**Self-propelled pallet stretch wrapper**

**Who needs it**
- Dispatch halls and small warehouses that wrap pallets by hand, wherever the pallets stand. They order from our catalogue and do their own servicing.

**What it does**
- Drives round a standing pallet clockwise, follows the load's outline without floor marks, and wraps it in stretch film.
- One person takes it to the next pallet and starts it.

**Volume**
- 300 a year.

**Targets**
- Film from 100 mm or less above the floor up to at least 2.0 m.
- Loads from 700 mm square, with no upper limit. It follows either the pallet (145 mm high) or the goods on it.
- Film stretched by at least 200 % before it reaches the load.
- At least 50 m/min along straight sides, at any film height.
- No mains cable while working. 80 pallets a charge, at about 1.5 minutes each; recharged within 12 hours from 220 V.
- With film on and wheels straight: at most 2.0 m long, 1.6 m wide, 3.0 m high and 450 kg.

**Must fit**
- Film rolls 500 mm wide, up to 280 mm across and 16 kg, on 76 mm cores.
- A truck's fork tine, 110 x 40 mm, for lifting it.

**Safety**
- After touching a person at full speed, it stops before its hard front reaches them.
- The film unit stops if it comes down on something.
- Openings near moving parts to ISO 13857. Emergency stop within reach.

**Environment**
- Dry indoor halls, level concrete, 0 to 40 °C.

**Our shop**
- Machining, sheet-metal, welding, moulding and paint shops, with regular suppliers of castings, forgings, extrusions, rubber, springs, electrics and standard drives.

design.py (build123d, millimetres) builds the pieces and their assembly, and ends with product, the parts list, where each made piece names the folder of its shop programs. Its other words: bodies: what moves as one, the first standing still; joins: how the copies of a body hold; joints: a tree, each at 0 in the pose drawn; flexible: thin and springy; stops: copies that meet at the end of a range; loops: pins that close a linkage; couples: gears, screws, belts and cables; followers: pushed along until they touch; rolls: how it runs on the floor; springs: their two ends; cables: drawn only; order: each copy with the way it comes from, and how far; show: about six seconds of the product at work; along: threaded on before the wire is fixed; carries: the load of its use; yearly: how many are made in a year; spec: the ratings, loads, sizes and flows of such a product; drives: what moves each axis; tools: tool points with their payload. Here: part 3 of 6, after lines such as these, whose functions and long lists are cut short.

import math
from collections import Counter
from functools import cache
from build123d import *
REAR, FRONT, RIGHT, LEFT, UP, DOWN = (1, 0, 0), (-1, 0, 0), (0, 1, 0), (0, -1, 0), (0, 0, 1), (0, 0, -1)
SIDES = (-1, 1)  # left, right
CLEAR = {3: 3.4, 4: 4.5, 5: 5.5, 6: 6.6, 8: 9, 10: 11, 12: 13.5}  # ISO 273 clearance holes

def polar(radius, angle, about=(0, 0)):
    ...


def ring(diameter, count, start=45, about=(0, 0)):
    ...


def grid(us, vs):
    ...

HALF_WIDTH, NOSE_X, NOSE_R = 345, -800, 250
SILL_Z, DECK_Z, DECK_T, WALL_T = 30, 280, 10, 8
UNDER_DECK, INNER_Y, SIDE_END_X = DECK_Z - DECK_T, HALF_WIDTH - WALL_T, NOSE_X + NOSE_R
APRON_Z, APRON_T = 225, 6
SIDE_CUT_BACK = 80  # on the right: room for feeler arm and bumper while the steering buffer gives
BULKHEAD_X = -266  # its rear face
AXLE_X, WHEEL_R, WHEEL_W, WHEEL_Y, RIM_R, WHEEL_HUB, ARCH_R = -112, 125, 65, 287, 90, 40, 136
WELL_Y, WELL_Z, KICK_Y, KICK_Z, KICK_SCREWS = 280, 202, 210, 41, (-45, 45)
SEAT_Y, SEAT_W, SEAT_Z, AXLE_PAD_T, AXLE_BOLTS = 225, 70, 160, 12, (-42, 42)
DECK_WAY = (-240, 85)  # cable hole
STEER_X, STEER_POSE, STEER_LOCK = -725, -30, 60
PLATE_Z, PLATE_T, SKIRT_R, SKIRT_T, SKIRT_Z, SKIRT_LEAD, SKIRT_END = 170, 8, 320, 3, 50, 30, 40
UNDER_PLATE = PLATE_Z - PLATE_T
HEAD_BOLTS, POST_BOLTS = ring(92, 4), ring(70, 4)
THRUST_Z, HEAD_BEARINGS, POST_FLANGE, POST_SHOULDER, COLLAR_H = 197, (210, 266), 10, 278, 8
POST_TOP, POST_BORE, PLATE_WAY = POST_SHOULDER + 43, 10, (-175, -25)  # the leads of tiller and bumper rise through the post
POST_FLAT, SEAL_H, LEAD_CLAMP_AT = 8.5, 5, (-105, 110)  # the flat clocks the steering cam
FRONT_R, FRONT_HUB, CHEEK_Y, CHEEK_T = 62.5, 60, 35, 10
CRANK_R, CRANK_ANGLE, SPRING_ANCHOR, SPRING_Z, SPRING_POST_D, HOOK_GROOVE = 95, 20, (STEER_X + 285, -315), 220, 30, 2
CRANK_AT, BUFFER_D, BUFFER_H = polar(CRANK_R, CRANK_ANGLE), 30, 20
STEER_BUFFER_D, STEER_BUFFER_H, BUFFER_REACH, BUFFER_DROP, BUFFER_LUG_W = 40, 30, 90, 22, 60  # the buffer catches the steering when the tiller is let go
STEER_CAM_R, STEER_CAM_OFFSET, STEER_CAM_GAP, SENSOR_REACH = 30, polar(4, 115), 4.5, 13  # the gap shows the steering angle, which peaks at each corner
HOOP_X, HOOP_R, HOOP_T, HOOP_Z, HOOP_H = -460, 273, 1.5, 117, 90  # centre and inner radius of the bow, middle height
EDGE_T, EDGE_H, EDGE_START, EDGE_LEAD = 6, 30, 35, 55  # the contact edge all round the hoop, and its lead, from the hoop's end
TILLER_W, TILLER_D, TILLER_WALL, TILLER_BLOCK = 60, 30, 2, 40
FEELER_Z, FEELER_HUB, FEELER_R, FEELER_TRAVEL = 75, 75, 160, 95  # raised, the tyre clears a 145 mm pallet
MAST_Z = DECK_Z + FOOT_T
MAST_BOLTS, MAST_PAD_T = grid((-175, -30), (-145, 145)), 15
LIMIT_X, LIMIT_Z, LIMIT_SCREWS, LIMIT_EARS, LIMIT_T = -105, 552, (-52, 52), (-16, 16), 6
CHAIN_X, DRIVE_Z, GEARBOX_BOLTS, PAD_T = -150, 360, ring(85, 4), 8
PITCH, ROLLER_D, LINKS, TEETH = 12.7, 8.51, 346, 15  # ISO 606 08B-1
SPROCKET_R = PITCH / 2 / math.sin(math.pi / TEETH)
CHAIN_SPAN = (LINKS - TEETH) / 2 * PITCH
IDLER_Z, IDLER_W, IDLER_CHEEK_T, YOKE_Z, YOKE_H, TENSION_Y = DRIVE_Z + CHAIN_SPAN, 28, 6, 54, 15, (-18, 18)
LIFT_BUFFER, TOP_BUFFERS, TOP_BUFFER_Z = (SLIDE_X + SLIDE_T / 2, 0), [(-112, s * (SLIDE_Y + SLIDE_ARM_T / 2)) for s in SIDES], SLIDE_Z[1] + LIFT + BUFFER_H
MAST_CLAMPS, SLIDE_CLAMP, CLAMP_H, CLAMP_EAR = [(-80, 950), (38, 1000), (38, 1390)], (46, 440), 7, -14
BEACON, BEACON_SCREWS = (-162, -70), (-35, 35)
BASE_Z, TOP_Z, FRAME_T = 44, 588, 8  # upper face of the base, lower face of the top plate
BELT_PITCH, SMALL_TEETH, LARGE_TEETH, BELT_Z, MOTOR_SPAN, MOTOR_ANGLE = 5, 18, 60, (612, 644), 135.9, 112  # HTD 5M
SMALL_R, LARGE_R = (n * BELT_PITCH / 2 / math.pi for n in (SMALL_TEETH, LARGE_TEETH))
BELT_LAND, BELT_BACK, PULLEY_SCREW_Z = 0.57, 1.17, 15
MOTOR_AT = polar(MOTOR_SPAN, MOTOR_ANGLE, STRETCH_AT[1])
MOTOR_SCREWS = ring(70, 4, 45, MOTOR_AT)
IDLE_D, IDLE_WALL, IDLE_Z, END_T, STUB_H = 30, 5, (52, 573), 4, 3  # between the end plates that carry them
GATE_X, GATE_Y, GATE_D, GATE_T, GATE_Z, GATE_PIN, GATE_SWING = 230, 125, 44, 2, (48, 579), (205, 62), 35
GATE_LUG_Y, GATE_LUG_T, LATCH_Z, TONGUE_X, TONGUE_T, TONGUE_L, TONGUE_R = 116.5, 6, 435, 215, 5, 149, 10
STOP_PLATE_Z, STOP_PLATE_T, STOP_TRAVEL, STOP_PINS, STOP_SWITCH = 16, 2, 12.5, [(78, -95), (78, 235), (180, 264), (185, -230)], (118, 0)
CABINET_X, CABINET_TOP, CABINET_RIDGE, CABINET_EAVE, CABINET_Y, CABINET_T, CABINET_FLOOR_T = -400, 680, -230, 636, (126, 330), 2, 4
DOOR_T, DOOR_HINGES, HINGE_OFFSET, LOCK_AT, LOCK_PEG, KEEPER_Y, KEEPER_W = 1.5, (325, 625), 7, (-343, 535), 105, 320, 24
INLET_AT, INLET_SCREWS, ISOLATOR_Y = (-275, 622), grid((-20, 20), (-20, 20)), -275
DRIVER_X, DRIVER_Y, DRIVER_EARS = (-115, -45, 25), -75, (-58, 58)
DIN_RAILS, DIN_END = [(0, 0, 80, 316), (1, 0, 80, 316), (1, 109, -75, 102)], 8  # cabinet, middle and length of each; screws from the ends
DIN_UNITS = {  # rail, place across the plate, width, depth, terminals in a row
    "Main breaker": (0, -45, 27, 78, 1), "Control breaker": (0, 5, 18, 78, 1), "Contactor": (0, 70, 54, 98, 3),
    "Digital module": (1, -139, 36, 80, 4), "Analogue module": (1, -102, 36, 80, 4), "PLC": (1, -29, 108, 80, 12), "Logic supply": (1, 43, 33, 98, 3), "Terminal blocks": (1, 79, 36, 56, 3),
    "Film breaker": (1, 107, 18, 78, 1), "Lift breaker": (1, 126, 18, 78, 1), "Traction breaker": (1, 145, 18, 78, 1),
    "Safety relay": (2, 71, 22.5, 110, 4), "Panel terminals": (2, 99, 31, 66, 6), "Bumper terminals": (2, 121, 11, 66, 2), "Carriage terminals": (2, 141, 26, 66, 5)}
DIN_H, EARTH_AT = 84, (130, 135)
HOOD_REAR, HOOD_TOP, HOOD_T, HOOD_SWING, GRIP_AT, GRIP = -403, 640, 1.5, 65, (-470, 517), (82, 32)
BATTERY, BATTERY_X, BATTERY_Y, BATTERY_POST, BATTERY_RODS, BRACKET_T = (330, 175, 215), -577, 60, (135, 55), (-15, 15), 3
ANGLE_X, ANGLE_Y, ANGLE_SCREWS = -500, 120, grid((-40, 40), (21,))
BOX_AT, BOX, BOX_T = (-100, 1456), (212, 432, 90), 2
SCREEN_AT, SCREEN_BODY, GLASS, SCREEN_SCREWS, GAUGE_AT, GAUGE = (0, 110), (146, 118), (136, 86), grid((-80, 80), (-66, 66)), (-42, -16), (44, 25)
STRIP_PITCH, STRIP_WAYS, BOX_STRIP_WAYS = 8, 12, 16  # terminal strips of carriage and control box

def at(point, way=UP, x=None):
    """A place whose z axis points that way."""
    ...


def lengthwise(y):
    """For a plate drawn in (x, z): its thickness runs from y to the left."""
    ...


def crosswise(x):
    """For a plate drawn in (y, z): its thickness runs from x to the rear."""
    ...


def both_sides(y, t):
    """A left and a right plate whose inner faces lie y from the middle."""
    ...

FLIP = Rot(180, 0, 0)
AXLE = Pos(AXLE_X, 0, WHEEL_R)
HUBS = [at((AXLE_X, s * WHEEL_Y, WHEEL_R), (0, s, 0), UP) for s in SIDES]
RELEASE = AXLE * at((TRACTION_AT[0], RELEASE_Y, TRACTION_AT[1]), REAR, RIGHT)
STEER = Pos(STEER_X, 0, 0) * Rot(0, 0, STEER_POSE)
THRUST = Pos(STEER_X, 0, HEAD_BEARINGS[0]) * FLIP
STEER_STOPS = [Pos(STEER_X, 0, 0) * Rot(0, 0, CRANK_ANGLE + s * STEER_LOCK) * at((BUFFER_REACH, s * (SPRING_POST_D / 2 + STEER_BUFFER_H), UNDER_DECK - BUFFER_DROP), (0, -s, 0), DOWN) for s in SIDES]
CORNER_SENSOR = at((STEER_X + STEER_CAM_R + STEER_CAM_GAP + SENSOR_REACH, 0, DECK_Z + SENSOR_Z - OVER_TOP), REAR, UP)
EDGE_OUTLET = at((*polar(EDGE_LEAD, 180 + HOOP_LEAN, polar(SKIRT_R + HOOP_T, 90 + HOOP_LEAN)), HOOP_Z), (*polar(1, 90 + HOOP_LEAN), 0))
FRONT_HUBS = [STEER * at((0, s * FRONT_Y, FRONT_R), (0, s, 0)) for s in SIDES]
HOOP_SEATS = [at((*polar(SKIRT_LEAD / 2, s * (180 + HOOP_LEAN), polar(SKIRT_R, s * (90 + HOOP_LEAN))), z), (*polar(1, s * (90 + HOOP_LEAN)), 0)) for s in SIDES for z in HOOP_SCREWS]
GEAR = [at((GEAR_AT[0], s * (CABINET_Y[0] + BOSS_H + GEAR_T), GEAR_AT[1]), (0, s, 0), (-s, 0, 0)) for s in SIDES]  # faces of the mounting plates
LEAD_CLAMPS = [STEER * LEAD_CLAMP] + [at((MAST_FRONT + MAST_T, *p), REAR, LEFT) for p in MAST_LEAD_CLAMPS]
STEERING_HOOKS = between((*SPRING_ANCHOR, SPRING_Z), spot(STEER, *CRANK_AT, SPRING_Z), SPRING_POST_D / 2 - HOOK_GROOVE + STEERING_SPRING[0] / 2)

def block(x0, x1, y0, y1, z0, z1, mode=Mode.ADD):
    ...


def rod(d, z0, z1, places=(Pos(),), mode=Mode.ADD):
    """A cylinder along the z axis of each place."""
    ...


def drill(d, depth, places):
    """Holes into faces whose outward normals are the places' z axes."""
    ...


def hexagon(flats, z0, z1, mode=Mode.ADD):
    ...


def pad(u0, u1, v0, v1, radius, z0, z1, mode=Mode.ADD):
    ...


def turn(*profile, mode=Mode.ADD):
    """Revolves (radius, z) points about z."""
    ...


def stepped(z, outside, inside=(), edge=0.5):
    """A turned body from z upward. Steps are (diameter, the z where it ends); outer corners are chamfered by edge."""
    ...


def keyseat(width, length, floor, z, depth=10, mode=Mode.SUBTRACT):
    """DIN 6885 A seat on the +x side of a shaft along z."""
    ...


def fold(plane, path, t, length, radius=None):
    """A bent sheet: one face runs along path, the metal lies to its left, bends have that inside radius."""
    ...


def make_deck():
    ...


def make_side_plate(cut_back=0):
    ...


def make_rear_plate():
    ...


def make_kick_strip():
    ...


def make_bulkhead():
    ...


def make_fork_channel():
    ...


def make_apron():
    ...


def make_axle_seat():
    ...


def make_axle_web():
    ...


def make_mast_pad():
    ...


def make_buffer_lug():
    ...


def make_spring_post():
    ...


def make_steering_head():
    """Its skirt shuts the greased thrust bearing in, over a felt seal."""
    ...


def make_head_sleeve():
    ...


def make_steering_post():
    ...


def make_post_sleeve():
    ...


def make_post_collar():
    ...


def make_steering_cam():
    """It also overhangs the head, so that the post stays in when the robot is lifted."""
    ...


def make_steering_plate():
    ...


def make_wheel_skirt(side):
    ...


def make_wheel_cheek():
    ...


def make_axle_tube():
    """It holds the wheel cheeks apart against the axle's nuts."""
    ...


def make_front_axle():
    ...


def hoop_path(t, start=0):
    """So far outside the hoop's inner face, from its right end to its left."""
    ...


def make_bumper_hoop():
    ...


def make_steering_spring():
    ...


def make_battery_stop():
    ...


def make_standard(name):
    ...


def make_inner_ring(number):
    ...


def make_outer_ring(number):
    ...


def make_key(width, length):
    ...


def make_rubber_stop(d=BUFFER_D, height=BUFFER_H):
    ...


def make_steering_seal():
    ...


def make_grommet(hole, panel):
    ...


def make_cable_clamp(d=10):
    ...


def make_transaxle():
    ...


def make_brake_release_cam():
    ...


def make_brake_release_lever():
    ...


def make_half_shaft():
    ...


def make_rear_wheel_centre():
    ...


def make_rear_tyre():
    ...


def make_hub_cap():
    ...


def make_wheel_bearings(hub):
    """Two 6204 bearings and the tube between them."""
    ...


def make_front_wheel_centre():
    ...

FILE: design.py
def make_front_tyre():
    with BuildPart() as tread:
        stepped(5, [(2 * FRONT_R, FRONT_HUB - 5)], [(105, FRONT_HUB - 5)], 0)
        fillet(tread.edges().filter_by(GeomType.CIRCLE).sort_by(SortBy.RADIUS)[-2:], 3)
    return tread.part


def make_feeler_rim():
    mid = FEELER_HUB / 2
    with BuildPart() as rim:
        stepped(1, [(53, mid - 2), (148, mid + 2), (53, FEELER_HUB - 1)], [(47, 15.05), (43, FEELER_HUB - 15.05), (47, FEELER_HUB - 1)], 0)
        stepped(-2, [(172, 0), (150, FEELER_HUB), (172, FEELER_HUB + 2)], [(145, FEELER_HUB + 2)], 0)
    return rim.part


def make_feeler_tyre():
    mid = FEELER_HUB / 2
    with BuildPart() as tyre:
        with BuildSketch(Plane.XZ) as section:
            Polygon((75, 0), (88, 0), (105, mid - 50), (FEELER_R, mid - 50), (FEELER_R, mid + 50), (105, mid + 50), (88, FEELER_HUB), (75, FEELER_HUB), align=None)
            fillet(section.vertices().filter_by_position(Axis.X, 100, 200), 22)
        revolve(axis=Axis.Z)
        with Locations((0, 0, mid - 36), (0, 0, mid + 36)):
            with PolarLocations(FEELER_R, 30):
                Box(20, 7, 40, mode=Mode.SUBTRACT)  # tread blocks
    return tyre.part


def make_lift_gearmotor():
    worm = [Pos(-43, -50, 0)]
    with BuildPart() as unit:
        block(-86, 0, -84, 60, -60, 60)
        fillet(unit.edges().filter_by(Axis.X), 14)
        rod(50, 0, 3, [at((0, 0, 0), REAR)])  # spigot
        rod(70, 60, 76, worm)
        rod(90, 76, 235, worm)  # motor
        rod(70, 235, 260, worm)  # brake
        rod(60, 260, 272, worm)  # encoder
        rod(25.06, -80, 3, [at((0, 0, 0), REAR)], Mode.SUBTRACT)
        drill(8, 18, [at((0, *p), REAR) for p in GEARBOX_BOLTS])
    return unit.part


def make_lift_shaft():
    with BuildPart() as shaft:
        stepped(-4, [(19.98, 24.4), (25, 130)])
        keyseat(6, 22, 6.5, 10)
    return shaft.part


def sprocket_teeth():
    turn((0, -3.6), (27, -3.6), (33, -2), (33, 2), (27, 3.6), (0, 3.6))
    with BuildSketch(Plane.XY.offset(-3.6)) as gaps:
        with PolarLocations(SPROCKET_R, TEETH):
            Circle(0.505 * ROLLER_D)
            Polygon((-1.6, -3.9), (4, -6.4), (4, 6.4), (-1.6, 3.9), align=None)
    extrude(gaps.sketch, 7.2, mode=Mode.SUBTRACT)


def make_lift_sprocket():
    with BuildPart() as sprocket:
        sprocket_teeth()
        rod(45, 3.6, 24.4)
        rod(20, -4, 25, mode=Mode.SUBTRACT)
        block(0, 12.8, -3, 3, -4, 25, Mode.SUBTRACT)
        drill(6, 12, [at((22.5, 0, 14), REAR)])
    return sprocket.part


def make_idler_sprocket():
    with BuildPart() as sprocket:
        sprocket_teeth()
        rod(42, -6, 6)
        rod(22.1, -6, 6, mode=Mode.SUBTRACT)
    return sprocket.part


def make_idler_inner_ring():
    with BuildPart() as inner:
        stepped(-IDLER_W / 2, [(25, -6.05), (22, 6.05), (25, IDLER_W / 2)], [(12.05, IDLER_W / 2)], 0)
    return inner.part


def make_lift_chain():
    run, rollers = CHAIN_SPAN / PITCH, []
    for k in range(LINKS // 2):  # one half of the loop; the other is the same, turned
        x, y = (k * PITCH, SPROCKET_R) if k < run else polar(SPROCKET_R, 90 - (k - run) * 360 / TEETH, (CHAIN_SPAN, 0))
        rollers += [(x, y), (CHAIN_SPAN - x, -y)]
    with BuildPart() as chain:
        with BuildSketch(Plane.XY.offset(3.9), Plane.XY.offset(-7.2)):  # the link plates as two bands
            with Locations((CHAIN_SPAN / 2, 0)):
                SlotCenterToCenter(CHAIN_SPAN, 2 * SPROCKET_R + 11.8)
                SlotCenterToCenter(CHAIN_SPAN, 2 * SPROCKET_R - 11.8, mode=Mode.SUBTRACT)
        extrude(amount=3.3)
        rod(ROLLER_D, -3.9, 3.9, [Pos(*p) for p in rollers])
    return chain.part


def make_film_motor():
    with BuildPart() as motor:
        stepped(-190, [(84, -165), (90, 0), (30, 3)], edge=1)
        rod(12.06, -150, 3, mode=Mode.SUBTRACT)
        drill(6, 12, [Pos(x - MOTOR_AT[0], y - MOTOR_AT[1]) for x, y in MOTOR_SCREWS])
    return motor.part


def make_film_motor_shaft():
    with BuildPart() as shaft:
        stepped(-150, [(11.98, 46)])
        keyseat(4, 25, 3.5, 31)
    return shaft.part


def make_pulley(teeth):
    tips = teeth * BELT_PITCH / math.pi - 2 * BELT_LAND
    with BuildPart() as pulley:
        stepped(-10, [(tips + 7, -8.5), (tips, 8.5), (tips + 7, 10), (28, 20)], [(12, 20)], 0)
        rod(3.4, -8.5, 8.5, [Pos(*p) for p in ring(tips - 1, teeth, 180 / teeth)], Mode.SUBTRACT)
        block(0, 7.8, -2, 2, -10, 20, Mode.SUBTRACT)
        drill(4, 8, [at((14, 0, PULLEY_SCREW_Z), REAR)])
    return pulley.part


def make_belt(span):
    """The large pulley is at the origin, the small one on the x axis. Teeth are drawn on the straight runs only"""
    normal = 90 - math.degrees(math.asin((LARGE_R - SMALL_R) / span))
    with BuildPart() as belt:
        with BuildSketch():
            for off, mode in ((BELT_BACK, Mode.ADD), (-BELT_LAND, Mode.SUBTRACT)):
                a, b, c, d = (polar(r + off, s * normal, (x, 0)) for r, s, x in ((LARGE_R, 1, 0), (LARGE_R, -1, 0), (SMALL_R, -1, span), (SMALL_R, 1, span)))
                with BuildLine():
                    ThreePointArc(a, (-LARGE_R - off, 0), b)
                    Line(b, c)
                    ThreePointArc(c, (span + SMALL_R + off, 0), d)
                    Line(d, a)
                make_face(mode=mode)
            with Locations(*[polar(k, s * (normal - 90), polar(LARGE_R - BELT_LAND - 0.5, s * normal)) for s in SIDES for k in range(18, int(math.dist(b, c)) - 9, BELT_PITCH)]):
                Circle(1.5)
        extrude(amount=7.5, both=True)
    return belt.part


# ---------------------------------------------------------------- bought fittings

def make_hinge_pin(side):
    with BuildPart() as half:
        stepped(-30, [(12, 0), (7, 20)])
        block(-HINGE_OFFSET, 0, -side, -side * 11, -30, -1)  # the weld bead is drawn on each half
    return half.part


def make_hinge_barrel(side):
    with BuildPart() as half:
        stepped(0, [(12, 30)])
        block(-HINGE_OFFSET, 0, side, side * 11, 1, 30)
        rod(7.1, 0, 22, mode=Mode.SUBTRACT)
    return half.part


LOCK_GRIP = HALF_WIDTH - KEEPER_Y + 0.1


def make_door_lock_body():
    with BuildPart() as body:
        pad(-16, LOCK_PEG + 19, -14, 14, 6, 0, 5)
        rod(22, -12, 0, [Pos(), Pos(LOCK_PEG, 0)])
        rod(12.1, -12, 5, mode=Mode.SUBTRACT)
    return body.part


def make_door_lock_handle():
    with BuildPart() as handle:
        pad(-10, 80, -9, 9, 5, 5.1, 12)
        rod(12, -LOCK_GRIP, 6)
        block(-4, 4, -4, 4, -LOCK_GRIP - 3, 0)
    return handle.part


def make_door_lock_cam():
    with BuildPart() as cam:
        pad(-10, 10, -10, 45, 6, -LOCK_GRIP - 3, -LOCK_GRIP)
        stepped(-LOCK_GRIP, [(17, -12.1)], [(12, -12.1)], 0)
        block(-4, 4, -4, 4, -LOCK_GRIP - 3, 0, Mode.SUBTRACT)
    return cam.part


def make_door_lock_button():
    with BuildPart() as button:
        pad(LOCK_PEG - 19, LOCK_PEG + 15, -10, 10, 5, 5, 11)
        block(LOCK_PEG - 6, LOCK_PEG + 2, -1, 1, 8, 11, Mode.SUBTRACT)  # keyhole
    return button.part


def make_gate_handle_rose():
    with BuildPart() as rose:
        turn((6.05, -9.9), (11, -9.9), (11, 0), (29, 0), (29, 5), (24, 10), (14, 12), (6.05, 12))
    return rose.part


def make_gate_handle():
    seat = TONGUE_X - GATE_X
    with BuildPart() as handle:
        stepped(seat + TONGUE_T, [(12, 12.1), (20, 36)], edge=0)
        pad(-11, 92, -10.5, 10.5, 10, 34, 44)
        fillet(handle.edges().group_by(Axis.Z)[-1], 4)
        block(-4, 4, -4, 4, seat + 0.2, 0)
        rod(5, seat, seat + 13, mode=Mode.SUBTRACT)
    return handle.part


def snap_in_case(size, depth, panel, rim):
    w, h = size[0] / 2, size[1] / 2
    pad(-w - rim, w + rim, -h - rim, h + rim, 3, 0, 2)
    block(-w, w, -h, h, -depth, 0)
    block(-8, 8, -h - 0.6, h + 0.6, -panel - 2, -panel)  # barbs


def make_hood_grip():
    with BuildPart() as grip:
        snap_in_case(GRIP, 20, HOOD_T, 4)
        block(1.5 - GRIP[0] / 2, GRIP[0] / 2 - 1.5, 1.5 - GRIP[1] / 2, GRIP[1] / 2 - 1.5, -18.5, 2, Mode.SUBTRACT)
    return grip.part


# ---------------------------------------------------------------- bought electrics

def make_battery():
    w, d, h = BATTERY
    with BuildPart() as battery:
        pad(-w / 2, w / 2, -d / 2, d / 2, 8, 0, h)
        rod(18, h, h + 18, [Pos(s * BATTERY_POST[0], BATTERY_POST[1]) for s in SIDES])
        rod(24, h, h + 4, [Pos(s * x, -35) for s in SIDES for x in (50, 90, 130)])  # cell valves
    return battery.part


def make_battery_fuse():
    with BuildPart() as fuse:
        pad(-15, 15, -15, 15, 4, 2, 35)
        rod(18, 0, 18, mode=Mode.SUBTRACT)
    return fuse.part


def make_din_rail(length):
    end = length / 2
    with BuildPart() as rail:  # EN 60715, 35 x 7.5
        block(-end, end, -13.5, 13.5, 0, 7.5)
        block(-end, end, -17.5, 17.5, 6.5, 7.5)
        block(-end, end, -12.5, 12.5, 1, 7.5, Mode.SUBTRACT)
        drill(CLEAR[4], 1, [Pos(s * (end - DIN_END), 0, 1) for s in SIDES])
    return rail.part


def make_din_unit(name):
    (width, depth, poles), height = DIN_UNITS[name][2:], DIN_H
    with BuildPart() as unit:
        block(-width / 2, width / 2, -height / 2, height / 2, 4.5, depth - 12)
        block(-width / 2, width / 2, -height / 4, height / 4, 7.5, depth)
        block(-width, width, -17, 17, 0, 6.5, Mode.SUBTRACT)  # its clip reaches behind the rail's lips
        block(-width, width, -17.5, 17.5, 6.5, 7.5, Mode.SUBTRACT)
        drill(5, 4, [Pos((k + 0.5) * width / poles - width / 2, s * 0.38 * height, depth - 12) for k in range(poles) for s in SIDES])  # terminal screws
    return unit.part


def make_finned_case(width, depth, ears):
    with BuildPart() as case:
        pad(-width / 2, width / 2, -64, 64, 3, 0, 3)
        block(-width / 2, width / 2, -50, 50, 3, depth)
        with Locations((0, 0, depth)):
            with GridLocations(12, 1, width // 12 - 1, 1):
                Box(2, 40, 16)  # fins
        drill(CLEAR[4], 3, [Pos(*p, 3) for p in grid(ears, DRIVER_EARS)])
    return case.part


def make_terminal_strip(ways, screws):
    end = ways * STRIP_PITCH / 2
    with BuildPart() as strip:
        block(screws[0] - 6, screws[1] + 6, -9, 9, 0, 4)
        block(-end, end, -9, 9, 4, 22)
        drill(3.5, 5, [Pos((k + 0.5) * STRIP_PITCH - end, 4 * s, 22) for k in range(ways) for s in SIDES])
        drill(CLEAR[4], 4, [Pos(x, 0, 4) for x in screws])
    return strip.part


def make_bumper_edge():
    with BuildPart() as edge:
        fold(Plane.XY.offset(HOOP_Z - EDGE_H / 2), hoop_path(HOOP_T + EDGE_T, EDGE_START), EDGE_T, EDGE_H, HOOP_R + HOOP_T)
        rod(9, -10, 1, [EDGE_OUTLET])  # the lead's sleeve
    return edge.part


def make_gate_switch_magnet():
    with BuildPart() as magnet:
        stepped(-END_T, [(4, 0), (12, 3)], edge=0.3)
    return magnet.part


def make_isolator():
    with BuildPart() as switch:
        pad(-25, 25, -25, 25, 8, -45, -CABINET_T)
        stepped(-CABINET_T, [(22, 14)], [(14, 14)], 0)
        rod(10, -60, -45, [Pos(s * 13, 0) for s in SIDES])
    return switch.part


def make_isolator_key():
    with BuildPart() as key:
        stepped(-CABINET_T, [(13.9, 14), (26, 22)], edge=0)
        pad(-20, 44, -7, 7, 6, 22, 38)
    return key.part


def make_mains_inlet():
    with BuildPart() as inlet:
        pad(-27, 27, -27, 27, 6, 0, 4)
        stepped(-30, [(35, 1), (42, 12)], edge=1)
        block(-10, 10, 16, 26, 4, 11)  # hinge of its flap
        drill(CLEAR[4], 4, [Pos(*p, 4) for p in INLET_SCREWS])
    return inlet.part


def make_barrel_sensor(d=12, reach=SENSOR_REACH, bore=0):
    with BuildPart() as sensor:
        rod(d, -reach, 50 - reach)
        hexagon(d + 5, 0, 4)  # lock nut
        if bore:
            rod(bore, -reach, 20, mode=Mode.SUBTRACT)
    return sensor.part


def make_switch_plunger():
    with BuildPart() as plunger:
        stepped(STOP_PLATE_Z + STOP_PLATE_T - BASE_Z, [(7, 6)])
    return plunger.part


def make_limit_switch():
    with BuildPart() as switch:
        pad(-22, 22, -9, 9, 3, 0, 4)
        block(-9, 9, -9, 9, 4, 35)
        drill(CLEAR[4], 4, [Pos(x, 0, 4) for x in LIMIT_EARS])
    return switch.part


def make_carriage_socket():
    with BuildPart() as socket:
        stepped(-14, [(20, 0), (26, 10)])
        drill(16, 8, [Pos(0, 0, 10)])
    return socket.part


def make_carriage_plug():
    with BuildPart() as plug:
        stepped(2, [(16, 10), (27, 25), (20, 45)])
    return plug.part


def make_screen():
    with BuildPart() as screen:
        pad(-87, 87, -73, 73, 6, 0, 9)
        block(-SCREEN_BODY[0] / 2, SCREEN_BODY[0] / 2, -SCREEN_BODY[1] / 2, SCREEN_BODY[1] / 2, -32, 0)
        pad(-GLASS[0] / 2, GLASS[0] / 2, -GLASS[1] / 2, GLASS[1] / 2, 1, 7, 9, Mode.SUBTRACT)
        rod(4, 0, 7, [Pos(*p) for p in SCREEN_SCREWS], Mode.SUBTRACT)
    return screen.part


def make_glass(w, h):
    with BuildPart() as glass:
        pad(-w / 2, w / 2, -h / 2, h / 2, 1, 0, 1)
    return glass.part


def make_battery_gauge():
    with BuildPart() as gauge:
        snap_in_case(GAUGE, 30, BOX_T, 3)
    return gauge.part


def make_tiller_button():
    with BuildPart() as button:
        stepped(-24, [(16, -TILLER_WALL - 2), (17, -TILLER_WALL), (16, 0), (20, 3), (14, 8)], edge=0.4)
    return button.part


def make_beacon_base():
    with BuildPart() as base:
        rod(56, 0, 76)
        fillet(base.edges().group_by(Axis.Z)[-1], 22)
        pad(-9, 9, -43, 43, 8, 0, 4)
        rod(46, 0, 34, [at((0, 0, 34), REAR)])
        drill(CLEAR[4], 4, [Pos(0, y, 4) for y in BEACON_SCREWS])
    return base.part


def make_beacon_lens():
    with BuildPart() as lens:
        rod(40, 34, 62)
    return lens.part


def make_beacon_sounder():
    with BuildPart() as sounder:
        turn((0, 62), (14, 62), (14, 88), (8, 100), (0, 100))
    return sounder.part


# ---------------------------------------------------------------- units from their makers' data sheets

THRUST_BALL_BEARING_BORE = 40  # bore of the shaft washer
THRUST_BALL_BEARING_OD = 60  # outside diameter of the housing washer
THRUST_BALL_BEARING_H = 13  # height
THRUST_BALL_BEARING_HB = 42  # bore of the housing washer, clear of the shaft
THRUST_BALL_BEARING_R = 0.6  # smallest corner radius of the washers
THRUST_BALL_BEARING_BALL = 7.144  # ball diameter
THRUST_BALL_BEARING_N = 19  # balls


def thrust_ball_bearing_helper(bore, outside):
    with BuildPart() as washer:
        Cylinder(outside / 2, (THRUST_BALL_BEARING_H - 0.55 * THRUST_BALL_BEARING_BALL) / 2, align=(Align.CENTER, Align.CENTER, Align.MIN))
        Cylinder(bore / 2, THRUST_BALL_BEARING_H, mode=Mode.SUBTRACT)
        fillet(washer.edges().filter_by(GeomType.CIRCLE).group_by(Axis.Z)[0], THRUST_BALL_BEARING_R)
        with Locations((0, 0, THRUST_BALL_BEARING_H / 2 + 0.02 * THRUST_BALL_BEARING_BALL - 0.02)):
            Torus((THRUST_BALL_BEARING_BORE + THRUST_BALL_BEARING_OD) / 4, 0.52 * THRUST_BALL_BEARING_BALL, mode=Mode.SUBTRACT)  # the groove that the balls run in
    return washer.part


def make_thrust_ball_bearing_housing_washer():
    return thrust_ball_bearing_helper(THRUST_BALL_BEARING_HB, THRUST_BALL_BEARING_OD)


def make_thrust_ball_bearing_balls():
    with BuildPart() as balls:
        Cylinder((THRUST_BALL_BEARING_BORE + THRUST_BALL_BEARING_OD) / 4 + 0.58 * THRUST_BALL_BEARING_BALL, 0.35 * THRUST_BALL_BEARING_BALL)  # the cage
        Cylinder((THRUST_BALL_BEARING_BORE + THRUST_BALL_BEARING_OD) / 4 - 0.58 * THRUST_BALL_BEARING_BALL, THRUST_BALL_BEARING_H, mode=Mode.SUBTRACT)
        with PolarLocations((THRUST_BALL_BEARING_BORE + THRUST_BALL_BEARING_OD) / 4, THRUST_BALL_BEARING_N):
            Sphere(THRUST_BALL_BEARING_BALL / 2)
    return Pos(0, 0, THRUST_BALL_BEARING_H / 2) * balls.part


def make_thrust_ball_bearing_shaft_washer():
    return Location((0, 0, THRUST_BALL_BEARING_H), (180, 0, 0)) * thrust_ball_bearing_helper(THRUST_BALL_BEARING_BORE, THRUST_BALL_BEARING_OD - 0.2)


SELECTOR_SWITCH_REACH = 14  # handle's length from the axis to its pointer end
SELECTOR_SWITCH_BEZEL = 30  # bezel diameter
SELECTOR_SWITCH_RIM = 9  # bezel height above the panel
SELECTOR_SWITCH_FACE = 23  # diameter of the turning part in the bezel
SELECTOR_SWITCH_TALL = 25  # highest point above the panel
SELECTOR_SWITCH_DRAWN = 45
SELECTOR_SWITCH_PANEL = 2  # panel thickness that the nut is drawn for
SELECTOR_SWITCH_BLOCKS = 1  # contact blocks: one in the middle, or two left and right of it
SELECTOR_SWITCH_DEPTH = 45  # depth behind the panel's front, without wires


def make_selector_switch_head():
    with BuildPart() as head:
        with Locations((0, 0, SELECTOR_SWITCH_RIM / 2)):
            Cylinder(SELECTOR_SWITCH_BEZEL / 2, SELECTOR_SWITCH_RIM)
        chamfer(head.edges().group_by(Axis.Z)[-1], 1.5)
        with Locations((0, 0, -8)):
            Cylinder(11, 16)  # M22 barrel through the panel
        with Locations((0, 11.5, -0.4 * SELECTOR_SWITCH_PANEL)):
            Box(3, 2.4, 0.8 * SELECTOR_SWITCH_PANEL)  # lug that sits in the hole's notch
        with Locations((0, 0, SELECTOR_SWITCH_RIM / 2 + 1)):
            Cylinder(SELECTOR_SWITCH_FACE / 2 + 0.15, SELECTOR_SWITCH_RIM - 2, mode=Mode.SUBTRACT)  # pocket for the turning part
        with Locations((0, 0, -9)):
            Cylinder(8, 14, mode=Mode.SUBTRACT)
    return head.part


def make_selector_switch_nut():
    with BuildPart() as nut:
        with Locations((0, 0, -SELECTOR_SWITCH_PANEL - 2.5)):
            Cylinder(14.3, 5)
            Cylinder(11, 5, mode=Mode.SUBTRACT)
            with PolarLocations(14.6, 12):
                Cylinder(1.2, 5, mode=Mode.SUBTRACT)  # grips for the ring spanner
    return nut.part


def make_selector_switch_handle():
    with BuildPart() as handle:
        with Locations((0, 0, SELECTOR_SWITCH_RIM / 2 + 1.25)):
            Cylinder(SELECTOR_SWITCH_FACE / 2, SELECTOR_SWITCH_RIM - 1.5)
        with BuildSketch(Plane.XY.offset(SELECTOR_SWITCH_RIM + 0.3)):
            with Locations((0, (SELECTOR_SWITCH_REACH - 13) / 2)):
                RectangleRounded(8, SELECTOR_SWITCH_REACH + 13, 3.5)
        extrude(amount=SELECTOR_SWITCH_TALL - SELECTOR_SWITCH_RIM - 0.3, taper=3)
        fillet(handle.edges().group_by(Axis.Z)[-1], 0.8)
        with Locations((0, SELECTOR_SWITCH_REACH / 2 + 1, SELECTOR_SWITCH_TALL)):
            Box(1.6, SELECTOR_SWITCH_REACH - 5, 1, mode=Mode.SUBTRACT)  # white pointer line
    return handle.part.rotate(Axis.Z, SELECTOR_SWITCH_DRAWN)


def make_selector_switch_contacts():
    deep = SELECTOR_SWITCH_DEPTH - 20
    with BuildPart() as block:
        with Locations((0, 0, -16)):
            Box(30, 34, 8)  # carrier, clamped on the barrel
        with Locations((0, 0, -14)):
            Cylinder(11.05, 4, mode=Mode.SUBTRACT)
        with Locations((0, 0, -20 - deep / 2)):
            with GridLocations(20, 1, SELECTOR_SWITCH_BLOCKS, 1):  # three places, 10 apart; of two blocks the middle stays free
                Box(9.8, 40, deep)
        with Locations((0, 0, -SELECTOR_SWITCH_DEPTH)):
            with GridLocations(20, 30, SELECTOR_SWITCH_BLOCKS, 2):
                Cylinder(3.3, 8, mode=Mode.SUBTRACT)
        with Locations((0, 0, -SELECTOR_SWITCH_DEPTH + 3)):
            with GridLocations(20, 30, SELECTOR_SWITCH_BLOCKS, 2):
                Cylinder(2.9, 2)  # terminal screws
                with Locations((0, 0, -1)):
                    Box(5, 0.8, 1.2, mode=Mode.SUBTRACT)
        with Locations((0, 0, -SELECTOR_SWITCH_DEPTH + 8)):
            with GridLocations(20, 40, SELECTOR_SWITCH_BLOCKS, 2):
                Box(5, 8, 4, mode=Mode.SUBTRACT)  # wire entries
    return block.part


INDUSTRIAL_PUSH_BUTTON_BEZEL = 29.5  # bezel diameter
INDUSTRIAL_PUSH_BUTTON_BEZEL_H = 11  # bezel height
INDUSTRIAL_PUSH_BUTTON_THREAD = 22  # barrel thread, major diameter
INDUSTRIAL_PUSH_BUTTON_BUTTON = 22.5  # button diameter
INDUSTRIAL_PUSH_BUTTON_RAISE = 6  # button's top above the bezel
INDUSTRIAL_PUSH_BUTTON_TRAVEL = 4  # button travel
INDUSTRIAL_PUSH_BUTTON_PANEL = 2  # panel thickness for which the nut is drawn
INDUSTRIAL_PUSH_BUTTON_BLOCKS = [-10]  # x of each contact block's middle
INDUSTRIAL_PUSH_BUTTON_BLOCK_L = 40  # contact block length, along y
INDUSTRIAL_PUSH_BUTTON_DEPTH = 52  # depth behind the panel's front


def make_industrial_push_button_barrel():
    with BuildPart() as barrel:
        with Locations((0, 0, INDUSTRIAL_PUSH_BUTTON_BEZEL_H / 2)):
            Cylinder(INDUSTRIAL_PUSH_BUTTON_BEZEL / 2, INDUSTRIAL_PUSH_BUTTON_BEZEL_H)
        chamfer(barrel.edges().sort_by(Axis.Z)[-1], 2.2)
        with Locations((0, 0, -9)):
            Cylinder(INDUSTRIAL_PUSH_BUTTON_THREAD / 2, 18)
        with Locations((0, 0, 1)):
            Cylinder(INDUSTRIAL_PUSH_BUTTON_BUTTON / 2 + 0.15, 20, align=(Align.CENTER, Align.CENTER, Align.MIN), mode=Mode.SUBTRACT)
        with Locations((0, INDUSTRIAL_PUSH_BUTTON_THREAD / 2, -0.8)):
            Box(3, 2.4, 1.6)  # key for the notch in the panel
    return barrel.part

def make_industrial_push_button_button():
    with BuildPart() as button:
        with Locations((0, 0, 1.2 + INDUSTRIAL_PUSH_BUTTON_TRAVEL)):
            Cylinder(INDUSTRIAL_PUSH_BUTTON_BUTTON / 2, INDUSTRIAL_PUSH_BUTTON_BEZEL_H + INDUSTRIAL_PUSH_BUTTON_RAISE - 1.2 - INDUSTRIAL_PUSH_BUTTON_TRAVEL, align=(Align.CENTER, Align.CENTER, Align.MIN))
        fillet(button.edges().sort_by(Axis.Z)[-1], 0.8)
    return button.part


def make_industrial_push_button_nut():
    with BuildPart() as nut:
        with BuildSketch(Plane.XY.offset(-INDUSTRIAL_PUSH_BUTTON_PANEL)):
            Circle(14)
            with PolarLocations(14, 12):
                Circle(1, mode=Mode.SUBTRACT)  # grips for the ring spanner
            Circle(INDUSTRIAL_PUSH_BUTTON_THREAD / 2 + 0.05, mode=Mode.SUBTRACT)
        extrude(amount=-5)
    return nut.part


def make_industrial_push_button_blocks():
    with BuildPart() as blocks:
        with BuildSketch(Plane.XY.offset(-14)):
            RectangleRounded(30, INDUSTRIAL_PUSH_BUTTON_BLOCK_L, 2)  # collar that clips on the barrel
        extrude(amount=-10)
        with Locations((0, 0, -14)):
            Cylinder(INDUSTRIAL_PUSH_BUTTON_THREAD / 2 + 0.05, 8, mode=Mode.SUBTRACT)
        with Locations(*[(x, 0, -12 - INDUSTRIAL_PUSH_BUTTON_DEPTH / 2) for x in INDUSTRIAL_PUSH_BUTTON_BLOCKS]):
            Box(9.6, INDUSTRIAL_PUSH_BUTTON_BLOCK_L - 2, INDUSTRIAL_PUSH_BUTTON_DEPTH - 24)
        with Locations(*[(x, s * (INDUSTRIAL_PUSH_BUTTON_BLOCK_L / 2 - 6), -INDUSTRIAL_PUSH_BUTTON_DEPTH) for x in INDUSTRIAL_PUSH_BUTTON_BLOCKS for s in (-1, 1)]):
            Cylinder(3.3, 8, mode=Mode.SUBTRACT)  # terminal screws
        with Locations(*[(x, s * (INDUSTRIAL_PUSH_BUTTON_BLOCK_L / 2 - 6), -INDUSTRIAL_PUSH_BUTTON_DEPTH + 3) for x in INDUSTRIAL_PUSH_BUTTON_BLOCKS for s in (-1, 1)]):
            Cylinder(2.8, 2.4)
            Box(6, 0.8, 1.2, align=(Align.CENTER, Align.CENTER, Align.MAX), mode=Mode.SUBTRACT)
    return blocks.part


EMERGENCY_STOP_D = 22  # threaded body in the hole
EMERGENCY_STOP_COLLAR = 29.5  # collar diameter
EMERGENCY_STOP_COLLAR_H = 11  # collar height
EMERGENCY_STOP_HEAD = 40  # mushroom head diameter
EMERGENCY_STOP_HEAD_H = 19  # head height
EMERGENCY_STOP_RISE = 39  # head's top above the panel, without a key
EMERGENCY_STOP_TRAVEL = 5  # travel to the latch
EMERGENCY_STOP_KEY_D = 0  # lock barrel in the head, 0 for twist release
EMERGENCY_STOP_PANEL = 2  # panel thickness that it is drawn for
EMERGENCY_STOP_MAX_PANEL = 5  # thickest panel
EMERGENCY_STOP_NUT = 29  # fixing ring diameter
EMERGENCY_STOP_NUT_H = 6  # fixing ring height
EMERGENCY_STOP_DEEP = 47  # depth behind the panel's front, without solder tabs
EMERGENCY_STOP_BLOCK_W = 10  # width of one contact block
EMERGENCY_STOP_BLOCK_L = 38  # length of the contact blocks
EMERGENCY_STOP_BLOCKS = 2  # contact blocks side by side
EMERGENCY_STOP_SCREW = 5.5  # head of a terminal screw, turned from behind (0: solder tabs)
EMERGENCY_STOP_TERM_W = 0  # solder tab's width (0: screw terminals)
EMERGENCY_STOP_TERM_T = 0  # solder tab's thickness
EMERGENCY_STOP_TERM_L = 0  # solder tab's length


def make_emergency_stop_body():
    with BuildPart() as body:
        Cylinder(EMERGENCY_STOP_COLLAR / 2, EMERGENCY_STOP_COLLAR_H, align=(Align.CENTER, Align.CENTER, Align.MIN))
        fillet(body.edges().group_by(Axis.Z)[-1], 1.2)
        Cylinder(EMERGENCY_STOP_D / 2, EMERGENCY_STOP_MAX_PANEL + EMERGENCY_STOP_NUT_H + 2, rotation=(180, 0, 0), align=(Align.CENTER, Align.CENTER, Align.MIN))
        with Locations((0, 0, EMERGENCY_STOP_COLLAR_H)):
            Cylinder(0.41 * EMERGENCY_STOP_D + 0.15, 2 * EMERGENCY_STOP_TRAVEL + 2, mode=Mode.SUBTRACT)  # the head's stem slides here
    return body.part


def make_emergency_stop_head():
    with BuildPart() as head:
        with Locations((0, 0, EMERGENCY_STOP_RISE - EMERGENCY_STOP_HEAD_H / 2)):
            Cylinder(EMERGENCY_STOP_HEAD / 2, EMERGENCY_STOP_HEAD_H)
        fillet(head.edges().group_by(Axis.Z)[-1], 0.5 * EMERGENCY_STOP_HEAD_H)
        fillet(head.edges().group_by(Axis.Z)[0], 1.5)
        with Locations((0, 0, EMERGENCY_STOP_COLLAR_H - 0.8)):
            Cylinder(0.41 * EMERGENCY_STOP_D, EMERGENCY_STOP_RISE - EMERGENCY_STOP_COLLAR_H - 2, align=(Align.CENTER, Align.CENTER, Align.MIN))
        if EMERGENCY_STOP_KEY_D:
            with Locations((0, 0, EMERGENCY_STOP_RISE - 1)):
                Cylinder(EMERGENCY_STOP_KEY_D / 2, 5, align=(Align.CENTER, Align.CENTER, Align.MIN))
            with Locations((0, 0, EMERGENCY_STOP_RISE + 4)):
                Box(2, 0.55 * EMERGENCY_STOP_KEY_D, 6, mode=Mode.SUBTRACT)  # keyway
        else:
            with BuildSketch(Plane.XY.offset(EMERGENCY_STOP_RISE)):  # arrows that show the way to turn
                for a in (0, 120, 240):
                    SlotArc(CenterArc((0, 0), 0.19 * EMERGENCY_STOP_HEAD, a, 60), 0.035 * EMERGENCY_STOP_HEAD)
                    with Locations(Location((0.19 * EMERGENCY_STOP_HEAD * math.cos(math.radians(a)), 0.19 * EMERGENCY_STOP_HEAD * math.sin(math.radians(a)), 0), (0, 0, a + 30))):
                        RegularPolygon(0.07 * EMERGENCY_STOP_HEAD, 3)
            extrude(amount=-0.7, mode=Mode.SUBTRACT)
    return head.part


def make_emergency_stop_nut():
    with BuildPart() as nut:
        with Locations((0, 0, -EMERGENCY_STOP_PANEL - EMERGENCY_STOP_NUT_H / 2)):
            Cylinder(EMERGENCY_STOP_NUT / 2, EMERGENCY_STOP_NUT_H)
            with PolarLocations(EMERGENCY_STOP_NUT / 2, 12):
                Cylinder(0.05 * EMERGENCY_STOP_NUT, EMERGENCY_STOP_NUT_H, mode=Mode.SUBTRACT)
            Cylinder(EMERGENCY_STOP_D / 2, EMERGENCY_STOP_NUT_H, mode=Mode.SUBTRACT)
    return nut.part


def make_emergency_stop_contacts():
    top = -EMERGENCY_STOP_MAX_PANEL - EMERGENCY_STOP_NUT_H - 2
    with BuildPart() as contacts:
        with Locations((0, 0, top - 3)):
            Box(EMERGENCY_STOP_COLLAR, EMERGENCY_STOP_COLLAR, 6)  # coupling on the body's end
        fillet(contacts.edges().filter_by(Axis.Z), 2)
        with Locations((0, 0, (top - 6 - EMERGENCY_STOP_DEEP) / 2)):
            with GridLocations(EMERGENCY_STOP_BLOCK_W, 0, EMERGENCY_STOP_BLOCKS, 1):
                Box(EMERGENCY_STOP_BLOCK_W - 0.3, EMERGENCY_STOP_BLOCK_L, EMERGENCY_STOP_DEEP + top - 6)
        if EMERGENCY_STOP_SCREW:
            with GridLocations(EMERGENCY_STOP_BLOCK_W, EMERGENCY_STOP_BLOCK_L, EMERGENCY_STOP_BLOCKS, 2):
                with Locations((0, 0, 8 - EMERGENCY_STOP_DEEP)):
                    Box(4.5, 12, 4.5, mode=Mode.SUBTRACT)  # the wire goes in at the block's end
            with GridLocations(EMERGENCY_STOP_BLOCK_W, EMERGENCY_STOP_BLOCK_L - 10, EMERGENCY_STOP_BLOCKS, 2):
                with Locations((0, 0, -EMERGENCY_STOP_DEEP)):
                    Cylinder(EMERGENCY_STOP_SCREW / 2 + 0.5, 6, mode=Mode.SUBTRACT)
                with Locations((0, 0, 2.2 - EMERGENCY_STOP_DEEP)):
                    Cylinder(EMERGENCY_STOP_SCREW / 2, 2.4)  # terminal screw, sunk
                with Locations((0, 0, 1 - EMERGENCY_STOP_DEEP)):
                    Box(EMERGENCY_STOP_SCREW, 1, 1.6, mode=Mode.SUBTRACT)
        else:
            with Locations((0, 0, -EMERGENCY_STOP_DEEP - EMERGENCY_STOP_TERM_L / 2)):
                with GridLocations(EMERGENCY_STOP_BLOCK_W, EMERGENCY_STOP_BLOCK_L - 1.6 * EMERGENCY_STOP_TERM_W, EMERGENCY_STOP_BLOCKS, 2):
                    Box(EMERGENCY_STOP_TERM_W, EMERGENCY_STOP_TERM_T, EMERGENCY_STOP_TERM_L)
    return contacts.part


TORQUE_HINGE_L = 60  # length along the pin
TORQUE_HINGE_W = 60  # width, open flat
TORQUE_HINGE_T = 7  # leaf thickness
TORQUE_HINGE_K = 16  # barrel diameter
TORQUE_HINGE_PIN = 8  # pin diameter
TORQUE_HINGE_HAND = 1  # 1 left: the fixed leaf at the left, seen from the front with the longer barrel at the bottom; -1 right
TORQUE_HINGE_SPLIT = 37.2  # length of the fixed leaf's barrel
TORQUE_HINGE_PX = 36  # screw pitch across the pin
TORQUE_HINGE_PY = 36  # screw pitch along the pin
TORQUE_HINGE_HOLE = 6.4  # screw hole
TORQUE_HINGE_SINK = 12.8  # countersink diameter


def torque_hinge_helper(side, low, high):
    """A leaf whose barrel reaches from low to high along the pin."""
    inner = TORQUE_HINGE_K / 2 + 0.3
    with BuildPart() as leaf:
        with Locations((side * (TORQUE_HINGE_W / 2 + inner) / 2, 0, TORQUE_HINGE_T / 2)):
            Box(TORQUE_HINGE_W / 2 - inner, TORQUE_HINGE_L, TORQUE_HINGE_T)
        fillet(leaf.edges().filter_by(Axis.Z).sort_by(lambda e: side * e.center().X)[-2:], 3)
        chamfer(leaf.faces().sort_by(Axis.Z)[-1].edges().sort_by(lambda e: side * e.center().X)[1:], 0.6)
        with Locations((side * (inner + 0.1) / 2, (low + high) / 2, TORQUE_HINGE_T / 2)):
            Box(inner + 0.1, high - low, TORQUE_HINGE_T)
        with Locations(Location((0, (low + high) / 2, TORQUE_HINGE_K / 2), (90, 0, 0))):
            Cylinder(TORQUE_HINGE_K / 2, high - low)
            Cylinder(TORQUE_HINGE_PIN / 2 + 0.02, high - low, mode=Mode.SUBTRACT)
        with Locations((side * TORQUE_HINGE_PX / 2, -TORQUE_HINGE_PY / 2, TORQUE_HINGE_T), (side * TORQUE_HINGE_PX / 2, TORQUE_HINGE_PY / 2, TORQUE_HINGE_T)):
            CounterSinkHole(TORQUE_HINGE_HOLE / 2, TORQUE_HINGE_SINK / 2, counter_sink_angle=90)
    return leaf.part


def make_torque_hinge_fixed_leaf():
    return torque_hinge_helper(-TORQUE_HINGE_HAND, -TORQUE_HINGE_L / 2, TORQUE_HINGE_SPLIT - TORQUE_HINGE_L / 2)


def make_torque_hinge_moving_leaf():
    return torque_hinge_helper(TORQUE_HINGE_HAND, TORQUE_HINGE_SPLIT - TORQUE_HINGE_L / 2 + 0.2, TORQUE_HINGE_L / 2)


def make_torque_hinge_pin():
    with BuildPart() as pin:
        with Locations(Location((0, 0, TORQUE_HINGE_K / 2), (90, 0, 0))):
            Cylinder(TORQUE_HINGE_PIN / 2, TORQUE_HINGE_L - 1)  # held in the fixed leaf; the moving one rubs on it
    return pin.part


# ---------------------------------------------------------------- assembly

STANDARD = {name: norm for norm, names in {  # screws without a lock nut are set with medium thread lock
    "ISO4762 M6x25": ["Slider screw"], "ISO4762 M6x16": ["Comb screw"], "ISO4762 M6x12": ["Cabinet screw", "Carriage screw", "Battery angle screw"],
    "ISO4762 M8x20": ["Feeler arm screw", "Head screw", "Post screw", "Feeler clamp screw", "Top plate screw"], "ISO4762 M8x25": ["Gearbox screw"], "ISO4017 M8x70": ["Tension screw"],
    "ISO4762 M10x25": ["Axle screw"], "ISO4762 M12x35": ["Mast screw"], "ISO4762 M12x60": ["Idler screw"],
    "ISO7380 M3x6": ["Cable clamp screw", "Lead clamp screw"], "ISO7380 M4x6": ["DIN rail screw", "Earth screw"], "ISO7380 M4x12": ["Inlet screw", "Energy chain screw"], "ISO10642 M6x16": ["Hood hinge screw"],
    "ISO7380 M4x8": ["Driver screw", "Fascia screw", "Screen screw", "Carriage cover screw", "Beacon screw", "Limit switch screw", "Carriage strip screw", "Box strip screw", "Core leaf screw"],
    "ISO7380 M5x10": ["Kick strip screw", "Mounting plate screw", "Stub screw", "Tongue screw", "Tensioner screw"], "ISO7380 M5x14": ["Housing screw"], "ISO7380 M5x16": ["Guide stub screw", "Tensioner post screw"],
    "ISO7380 M6x12": ["Control box screw"], "ISO7380 M6x10": ["Mast cap screw", "Mast cover screw", "Limit strip screw"], "ISO7380 M6x16": ["Rail screw", "Hoop screw", "Film motor screw"], "ISO7380 M10x25": ["Reel stub screw"],
    "ISO4026 M4x6": ["Pulley set screw"], "ISO4026 M6x10": ["Sprocket set screw"], "ISO4026 M6x20": ["Reel set screw", "Cam set screw"],
    "ROD M8x260": ["Battery rod"], "ISO2338 6x16": ["Top plate dowel", "Dancer stop pin"], "ISO2338 6x24": ["Gate stop pin"],
    "ISO10511 M4": ["Inlet nut"], "ISO10511 M6": ["Hoop nut", "Control box nut"], "ISO10511 M8": ["Battery nut", "Tension nut"], "ISO10511 M12": ["Idler nut"],
    "ISO10511 M16": ["Rear wheel nut", "Front wheel nut", "Feeler nut"], "ISO10511 M20": ["Post nut"], "ISO7089 M6": ["Slider washer"], "ISO7089 M8": ["Stop plate washer"], "ISO7089 M12": ["Dancer washer"], "ISO7089 M16": ["Rear wheel washer", "Front wheel washer", "Feeler washer"],
}.items() for name in names}
COUNT = Counter()


def copies(name, piece, *places):
    """The piece at each place; the lists of product count on these numbers."""
    COUNT[name] += len(places)
    return [place * piece for place in places]


def standard(name, *places):
    return copies(name, make_standard(STANDARD[name]), *places)


def on_flanks(y, points):
    return [at((x, s * y, z), (0, s, 0)) for s in SIDES for x, z in points]


def rail_place(k):
    cabinet, x, y, _ = DIN_RAILS[k]
    return GEAR[cabinet] * Pos(x, y)


def on_rail(name):
    k, x = DIN_UNITS[name][:2]
    return rail_place(k) * Pos(x - DIN_RAILS[k][1], 0)


def units_on(k):
    return ", ".join(name for name, (rail, *_) in DIN_UNITS.items() if rail == k)


def along(hooks):
    return at(hooks[0], hooks[1] - hooks[0])


if __name__ == "__main__":
    assembly = Compound(children=[
        Pos(0, 0, UNDER_DECK) * make_deck(),  # Deck-1
        lengthwise(-INNER_Y) * make_side_plate(),  # Side plate-1
        lengthwise(HALF_WIDTH) * make_side_plate(SIDE_CUT_BACK),  # Right side plate-1
        crosswise(-WALL_T) * make_rear_plate(),  # Rear plate-1
        crosswise(BULKHEAD_X - WALL_T) * make_bulkhead(),  # Bulkhead-1
        lengthwise(INNER_Y) * make_fork_channel(),  # Fork channel-1
        Pos(0, 0, APRON_Z) * make_apron(),  # Apron-1
        *copies("Axle seat", make_axle_seat(), *[Pos(0, s * SEAT_Y, SEAT_Z) for s in SIDES]),  # Axle seat
        *copies("Axle web", make_axle_web(), *both_sides(SEAT_Y + 20, WALL_T)),  # Axle web
        *copies("Mast pad", make_mast_pad(), *[Pos(*p, UNDER_DECK) for p in MAST_BOLTS]),  # Mast pad
        *copies("Buffer lug", make_buffer_lug(), *STEER_STOPS),  # Buffer lug
        *copies("Battery stop", make_battery_stop(), *[crosswise(BATTERY_X + BATTERY[0] / 2) * Pos(s * ANGLE_Y, DECK_Z) for s in SIDES]),  # Battery stop
        *copies("Spring post", make_spring_post(), Pos(*SPRING_ANCHOR, UNDER_DECK) * FLIP, STEER * Pos(*CRANK_AT, PLATE_Z)),  # Spring post
        *copies("Kick strip", make_kick_strip(), *[crosswise(0) * Pos(s * KICK_Y, KICK_Z) for s in SIDES]),  # Kick strip
        *standard("Kick strip screw", *[at((BRACKET_T, s * KICK_Y + y, KICK_Z), REAR) for s in SIDES for y in KICK_SCREWS]),  # Kick strip screw
        Pos(*DECK_WAY, DECK_Z) * make_grommet(25, DECK_T),  # Deck grommet-1

        AXLE * make_transaxle(),  # Transaxle-1
        *standard("Axle screw", *[Pos(AXLE_X + x, s * SEAT_Y, SEAT_Z - AXLE_PAD_T) * FLIP for s in SIDES for x in AXLE_BOLTS]),  # Axle screw
        RELEASE * make_brake_release_cam(),  # Brake release cam-1
        RELEASE * make_brake_release_lever(),  # Brake release lever-1
        *copies("Half shaft", make_half_shaft(), *HUBS),  # Half shaft
        *copies("Wheel key", make_key(6, 28), *[p * Pos(6.5, 0, WHEEL_HUB / 2) for p in HUBS]),  # Wheel key
        *copies("Rear wheel centre", make_rear_wheel_centre(), *HUBS),  # Rear wheel centre
        *copies("Rear tyre", make_rear_tyre(), *HUBS),  # Rear tyre
        *standard("Rear wheel washer", *[p * Pos(0, 0, WHEEL_HUB) for p in HUBS]),  # Rear wheel washer
        *standard("Rear wheel nut", *[p * Pos(0, 0, WHEEL_HUB + 3) for p in HUBS]),  # Rear wheel nut
        *copies("Hub cap", make_hub_cap(), *[p * Pos(0, 0, WHEEL_HUB) for p in HUBS]),  # Hub cap

        Pos(STEER_X, 0, 0) * make_steering_head(),  # Steering head-1
        *standard("Head screw", *[Pos(STEER_X + x, y, DECK_Z) for x, y in HEAD_BOLTS]),  # Head screw
        Pos(STEER_X, 0, HEAD_BEARINGS[0] + 12) * make_head_sleeve(),  # Head sleeve-1
        Pos(STEER_X, 0, HEAD_BEARINGS[0] + 12) * make_post_sleeve(),  # Post sleeve-1
        *copies("Steering bearing outer ring", make_outer_ring(6005), *[Pos(STEER_X, 0, z) for z in HEAD_BEARINGS]),  # Steering bearing outer ring
        *copies("Steering bearing inner ring", make_inner_ring(6005), *[Pos(STEER_X, 0, z) for z in HEAD_BEARINGS]),  # Steering bearing inner ring
        THRUST * make_thrust_ball_bearing_housing_washer(),  # Thrust bearing housing washer-1
        THRUST * make_thrust_ball_bearing_balls(),  # Thrust bearing balls-1
        THRUST * make_thrust_ball_bearing_shaft_washer(),  # Thrust bearing shaft washer-1
        STEER * make_steering_post(),  # Steering post-1
        Pos(STEER_X, 0, THRUST_Z - SEAL_H) * make_steering_seal(),  # Steering seal-1
        *standard("Post screw", *[STEER * Pos(*p, PLATE_Z + POST_FLANGE) for p in POST_BOLTS]),  # Post screw
        Pos(STEER_X, 0, POST_SHOULDER) * make_post_collar(),  # Post collar-1
        STEER * Pos(0, 0, POST_SHOULDER + COLLAR_H) * make_steering_cam(),  # Steering cam-1
        *standard("Post nut", Pos(STEER_X, 0, POST_SHOULDER + COLLAR_H + PLATE_T)),  # Post nut
        STEER * Pos(0, 0, UNDER_PLATE) * make_steering_plate(),  # Steering plate-1
        STEER * make_wheel_skirt(-1),  # Left wheel skirt-1
        STEER * make_wheel_skirt(1),  # Right wheel skirt-1
        *copies("Wheel cheek", make_wheel_cheek(), *[STEER * p for p in both_sides(CHEEK_Y, CHEEK_T)]),  # Wheel cheek
        STEER * at((0, -CHEEK_Y, FRONT_R), RIGHT) * make_axle_tube(),  # Axle tube-1
        STEER * at((0, 0, FRONT_R), RIGHT) * make_front_axle(),  # Front axle-1
        *copies("Front wheel bearings", make_wheel_bearings(FRONT_HUB), *FRONT_HUBS),  # Front wheel bearings
        *copies("Front wheel centre", make_front_wheel_centre(), *FRONT_HUBS),  # Front wheel centre
        *copies("Front tyre", make_front_tyre(), *FRONT_HUBS),  # Front tyre
        *standard("Front wheel washer", *[p * Pos(0, 0, FRONT_HUB) for p in FRONT_HUBS]),  # Front wheel washer
        *standard("Front wheel nut", *[p * Pos(0, 0, FRONT_HUB + 3) for p in FRONT_HUBS]),  # Front wheel nut
        along(STEERING_HOOKS) * make_steering_spring(),  # Steering spring-1
        *copies("Steering buffer", make_rubber_stop(STEER_BUFFER_D, STEER_BUFFER_H), *STEER_STOPS),  # Steering buffer
        *copies("Rubber stop", make_rubber_stop(), Pos(*LIFT_BUFFER, MAST_Z), *[Pos(*p, TOP_BUFFER_Z) * FLIP for p in TOP_BUFFERS]),  # Rubber stop
        CORNER_SENSOR * make_barrel_sensor(),  # Corner sensor-1
        STEER * Pos(*PLATE_WAY, PLATE_Z) * make_grommet(14, PLATE_T),  # Steering grommet-1
        STEER * make_bumper_hoop(),  # Bumper hoop-1
        *standard("Hoop screw", *[STEER * p * Pos(0, 0, HOOP_T) for p in HOOP_SEATS]),  # Hoop screw
        *standard("Hoop nut", *[STEER * p * Pos(0, 0, -SKIRT_T) * FLIP for p in HOOP_SEATS]),  # Hoop nut
        STEER * make_bumper_edge(),  # Bumper edge-1
        *copies("Lead clamp", make_cable_clamp(4), *LEAD_CLAMPS),  # Lead clamp
        *standard("Lead clamp screw", *[p * Pos(CLAMP_EAR, 0, 3) for p in LEAD_CLAMPS]),  # Lead clamp screw
